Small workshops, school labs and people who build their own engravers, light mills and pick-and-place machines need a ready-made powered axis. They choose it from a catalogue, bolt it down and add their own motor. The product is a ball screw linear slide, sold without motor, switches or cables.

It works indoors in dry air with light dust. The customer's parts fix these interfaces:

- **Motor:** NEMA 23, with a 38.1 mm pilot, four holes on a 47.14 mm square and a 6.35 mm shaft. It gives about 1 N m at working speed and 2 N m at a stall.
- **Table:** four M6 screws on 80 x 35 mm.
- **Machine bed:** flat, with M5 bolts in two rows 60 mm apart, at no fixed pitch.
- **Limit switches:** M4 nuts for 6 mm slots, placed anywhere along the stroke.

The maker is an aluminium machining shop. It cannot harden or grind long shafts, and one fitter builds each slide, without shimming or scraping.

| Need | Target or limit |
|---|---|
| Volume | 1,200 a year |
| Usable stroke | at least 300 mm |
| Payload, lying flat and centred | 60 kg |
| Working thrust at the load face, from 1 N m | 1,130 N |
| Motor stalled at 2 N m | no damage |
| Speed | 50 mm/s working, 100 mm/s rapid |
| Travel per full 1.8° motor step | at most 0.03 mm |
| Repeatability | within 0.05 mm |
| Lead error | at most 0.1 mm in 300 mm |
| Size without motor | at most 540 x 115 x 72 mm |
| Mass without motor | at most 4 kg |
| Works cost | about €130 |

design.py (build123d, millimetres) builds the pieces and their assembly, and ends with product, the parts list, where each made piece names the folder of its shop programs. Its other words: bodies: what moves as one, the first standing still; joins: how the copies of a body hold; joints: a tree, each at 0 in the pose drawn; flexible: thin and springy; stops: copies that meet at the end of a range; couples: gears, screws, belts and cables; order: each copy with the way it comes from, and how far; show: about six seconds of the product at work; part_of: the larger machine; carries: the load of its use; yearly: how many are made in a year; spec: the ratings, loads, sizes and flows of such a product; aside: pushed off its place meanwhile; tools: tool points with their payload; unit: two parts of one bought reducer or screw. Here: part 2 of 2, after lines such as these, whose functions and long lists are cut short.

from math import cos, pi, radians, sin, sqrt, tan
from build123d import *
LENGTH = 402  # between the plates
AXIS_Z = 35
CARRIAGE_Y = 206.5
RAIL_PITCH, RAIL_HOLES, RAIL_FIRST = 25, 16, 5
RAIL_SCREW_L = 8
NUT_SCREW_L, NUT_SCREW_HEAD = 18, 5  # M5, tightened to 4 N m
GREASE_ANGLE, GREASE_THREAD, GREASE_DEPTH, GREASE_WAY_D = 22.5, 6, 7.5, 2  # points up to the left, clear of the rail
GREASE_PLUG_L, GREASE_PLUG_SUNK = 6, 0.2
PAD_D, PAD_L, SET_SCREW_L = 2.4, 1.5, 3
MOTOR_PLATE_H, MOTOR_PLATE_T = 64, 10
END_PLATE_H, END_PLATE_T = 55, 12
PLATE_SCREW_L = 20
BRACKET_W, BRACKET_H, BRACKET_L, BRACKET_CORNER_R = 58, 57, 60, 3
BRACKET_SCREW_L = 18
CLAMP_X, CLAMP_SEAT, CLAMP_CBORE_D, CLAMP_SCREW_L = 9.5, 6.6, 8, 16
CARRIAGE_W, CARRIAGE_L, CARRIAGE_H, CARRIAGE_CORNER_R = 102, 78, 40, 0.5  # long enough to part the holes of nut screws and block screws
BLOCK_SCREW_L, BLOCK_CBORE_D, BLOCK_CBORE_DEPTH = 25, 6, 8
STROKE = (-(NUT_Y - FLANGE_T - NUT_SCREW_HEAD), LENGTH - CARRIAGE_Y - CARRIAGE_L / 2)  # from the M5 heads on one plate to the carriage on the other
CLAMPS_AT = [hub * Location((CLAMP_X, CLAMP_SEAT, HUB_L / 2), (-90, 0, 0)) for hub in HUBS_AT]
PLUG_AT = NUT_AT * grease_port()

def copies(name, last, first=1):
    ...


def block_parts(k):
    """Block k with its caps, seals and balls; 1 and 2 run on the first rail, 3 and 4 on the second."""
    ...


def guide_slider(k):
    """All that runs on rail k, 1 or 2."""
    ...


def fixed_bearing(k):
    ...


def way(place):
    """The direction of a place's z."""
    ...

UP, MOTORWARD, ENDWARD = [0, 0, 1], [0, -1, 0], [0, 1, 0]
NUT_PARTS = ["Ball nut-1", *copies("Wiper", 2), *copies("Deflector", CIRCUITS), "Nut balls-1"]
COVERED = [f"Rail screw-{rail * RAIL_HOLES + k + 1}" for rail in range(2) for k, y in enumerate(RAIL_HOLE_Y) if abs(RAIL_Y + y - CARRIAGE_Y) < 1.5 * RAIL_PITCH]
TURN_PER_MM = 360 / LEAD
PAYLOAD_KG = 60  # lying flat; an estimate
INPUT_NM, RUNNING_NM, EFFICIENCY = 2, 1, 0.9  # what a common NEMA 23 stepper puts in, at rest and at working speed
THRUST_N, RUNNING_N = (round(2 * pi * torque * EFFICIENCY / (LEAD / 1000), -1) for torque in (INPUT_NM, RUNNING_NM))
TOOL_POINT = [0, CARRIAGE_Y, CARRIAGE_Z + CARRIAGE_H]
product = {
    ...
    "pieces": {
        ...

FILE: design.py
        # The cap screws are of class 12.9 and get a medium threadlocker; M5 x 18 is a DIN 912 length, with the same head.
        "Rail screw": {"bought": f"ISO4762 M3x{RAIL_SCREW_L}", "finish": "blackened steel"},
        "Block screw": {"bought": f"ISO4762 M3x{BLOCK_SCREW_L}", "finish": "blackened steel"},
        "Clamp screw": {"bought": f"ISO4762 M4x{CLAMP_SCREW_L}", "finish": "blackened steel"},
        "Nut screw": {"bought": f"ISO4762 M5x{NUT_SCREW_L}", "finish": "blackened steel"},
        "Bracket screw": {"bought": f"ISO4762 M5x{BRACKET_SCREW_L}", "finish": "blackened steel"},
        "Plate screw": {"bought": f"ISO4762 M5x{PLATE_SCREW_L}", "finish": "blackened steel"},
        "Inner plate screw": {"bought": f"ISO4762 M6x{PLATE_SCREW_L}", "finish": "blackened steel"},
        "Lock screw": {"bought": f"ISO4026 M3x{SET_SCREW_L}", "finish": "blackened steel"},
        "Grease plug": {"bought": f"ISO4026 M{GREASE_THREAD}x{GREASE_PLUG_L}", "finish": "blackened steel"},
    },
    "bodies": {
        "frame": ["Base-1"],
        "screw": ["Ball screw-1", *copies("Fixed inner ring", 2), "Spacer ring-1", "Locknut-1", "Lock pad-1", "Lock screw-1",
                  "Floating inner ring-1", "Circlip-1", "Screw hub-1", "Spider-1", "Motor hub-1", *copies("Clamp screw", 2)],
        "carriage": ["Carriage-1", *guide_slider(1), *guide_slider(2), *copies("Block screw", 16), *NUT_PARTS, "Grease plug-1", *copies("Nut screw", 6)],
    },
    "joins": [
        ["Screw hub-1", "Ball screw-1", "clamp"],
        # The spider's arms are squeezed between the jaws; with no motor fitted, they alone hold the motor hub.
        ["Spider-1", "Screw hub-1", "press"],
        ["Motor hub-1", "Spider-1", "press"],
        ["Circlip-1", "Ball screw-1", "snap"],
        *[[dowel, "Base-1", "press"] for dowel in copies("Dowel", 4)],
        *[[wiper, "Ball nut-1", "press"] for wiper in copies("Wiper", 2)],
    ],
    # The slide is sold as a bare axis, without motor, switches or cables.
    "part_of": "engraver, small mill or pick-and-place machine",
    "joints": [
        {"name": "screw", "type": "hinge", "on": "frame", "moves": "screw", "at": [0, 0, AXIS_Z], "axis": MOTORWARD},
        {"name": "carriage", "type": "slide", "on": "frame", "moves": "carriage", "at": [0, CARRIAGE_Y, AXIS_Z], "axis": ENDWARD, "range": list(STROKE)},
    ],
    "couples": [{"follows": "screw", "drive": "carriage", "ratio": TURN_PER_MM, "between": ["Ball screw-1", "Ball nut-1"], "unit": True}],
    "stops": [
        {"joint": "carriage", "at": STROKE[0], "between": ["Nut screw-2", "Motor plate-1"]},
        {"joint": "carriage", "at": STROKE[1], "between": ["Carriage-1", "End plate-1"]},
    ],
    "tools": [{"on": "Carriage-1", "at": TOOL_POINT, "payload_kg": PAYLOAD_KG}],
    "carries": [{"on": ["Carriage-1"], "newtons": 9.81 * PAYLOAD_KG}],
    "order": [
        {"put": ["Base-1"]},
        {"put": copies("Dowel", 2), "from": MOTORWARD, "travel": 15},
        {"put": copies("Dowel", 4, 3), "from": ENDWARD, "travel": 15},
        # Each rail is laid in its seat and pushed against its shoulder, which sets the two parallel.
        # It comes with one block on it, and the second slides on from the far end.
        {"put": ["Rail-1", *block_parts(1)], "path": [[0.5, 0, 0], [0, 0, 30]]},
        {"put": block_parts(2), "from": ENDWARD, "travel": 200},
        {"put": ["Rail-2", *block_parts(3)], "path": [[0.5, 0, 0], [0, 0, 30]]},
        {"put": block_parts(4), "from": ENDWARD, "travel": 200},
        {"put": [name for name in copies("Rail screw", 2 * RAIL_HOLES) if name not in COVERED], "from": UP, "travel": 30},
        {"put": COVERED, "from": UP, "travel": 30, "aside": {name: [0, 3 * RAIL_PITCH, 0] for name in guide_slider(1) + guide_slider(2)}},
        {"group": "drive", "steps": [
            {"put": ["Ball screw-1", *NUT_PARTS]},
            {"put": ["Grease plug-1"], "from": way(PLUG_AT), "travel": 15},
            {"put": ["Carriage-1"], "from": ENDWARD, "travel": 250},
        ]},
        {"put": ["@drive"], "from": UP, "travel": 40},
        {"put": copies("Block screw", 16), "from": UP, "travel": 40},
        {"put": ["Motor plate-1"], "from": MOTORWARD, "travel": 50},
        {"put": [*copies("Plate screw", 2), *copies("Inner plate screw", 2)], "from": MOTORWARD, "travel": 30},
        {"put": ["Spacer ring-1"], "from": MOTORWARD, "travel": 50},
        {"put": fixed_bearing(1), "from": MOTORWARD, "travel": 50},
        {"put": fixed_bearing(2), "from": MOTORWARD, "travel": 40},
        {"put": ["Locknut-1"], "from": MOTORWARD, "travel": 30},
        {"put": ["Lock pad-1"], "from": UP, "travel": 30},
        {"put": ["Lock screw-1"], "from": UP, "travel": 30},
        {"put": ["Bearing cap-1"], "from": MOTORWARD, "travel": 35},
        {"put": ["Floating inner ring-1", "Floating outer ring-1"], "from": ENDWARD, "travel": 20},
        {"put": ["Circlip-1"], "from": ENDWARD, "travel": 10},
        {"put": ["End plate-1"], "from": ENDWARD, "travel": 20},
        {"put": [*copies("Plate screw", 4, 3), *copies("Inner plate screw", 4, 3)], "from": ENDWARD, "travel": 30},
        # The dowelled plates now hold the screw in line with the rails, and the screw has centred the nut in the carriage.
        {"put": copies("Nut screw", 6), "from": MOTORWARD, "travel": 25},
        {"put": ["Screw hub-1", "Spider-1", "Motor hub-1"], "from": MOTORWARD, "travel": 25},
        {"put": ["Clamp screw-1"], "from": way(CLAMPS_AT[0]), "travel": 40},
        {"put": ["Clamp screw-2"], "from": way(CLAMPS_AT[1]), "travel": 25},
        # The bracket passes over coupling and cap, and comes off again without freeing the bearings.
        {"put": ["Motor bracket-1"], "from": MOTORWARD, "travel": 60},
        # Its screws are laid in from the sides, and driven straight through the motor's holes.
        {"put": ["Bracket screw-1", "Bracket screw-4"], "path": [[0, -20, 0], [-20, 0, 0]]},
        {"put": ["Bracket screw-2", "Bracket screw-3"], "path": [[0, -20, 0], [20, 0, 0]]},
    ],
    "show": [
        {"move": {"carriage": -150}, "seconds": 1.6},
        {"move": {"carriage": -140}, "seconds": 0.8, "steady": True},
        {"move": {"carriage": 150}, "seconds": 3},
        {"move": {"carriage": 0}, "seconds": 1.6},
    ],
    "spec": {
        "size": [CARRIAGE_W, BRACKET_L + MOTOR_PLATE_T + LENGTH + END_PLATE_T, MOTOR_PLATE_H],
        "grams": 3810,
        "mates": [["Motor bracket-1", "NEMA 23"]],
        "work": [{"drive": "screw", "by": "motor", "out": "carriage", "travel": STROKE[1] - STROKE[0], "newtons": RUNNING_N, "rated": 1000 * INPUT_NM}],
        "loads": [{"joint": "screw", "newton_metres": INPUT_NM},
                  *[{"on": "Carriage-1", "newtons": THRUST_N, "way": along, "at": TOOL_POINT} for along in (ENDWARD, MOTORWARD)]],
    },
}
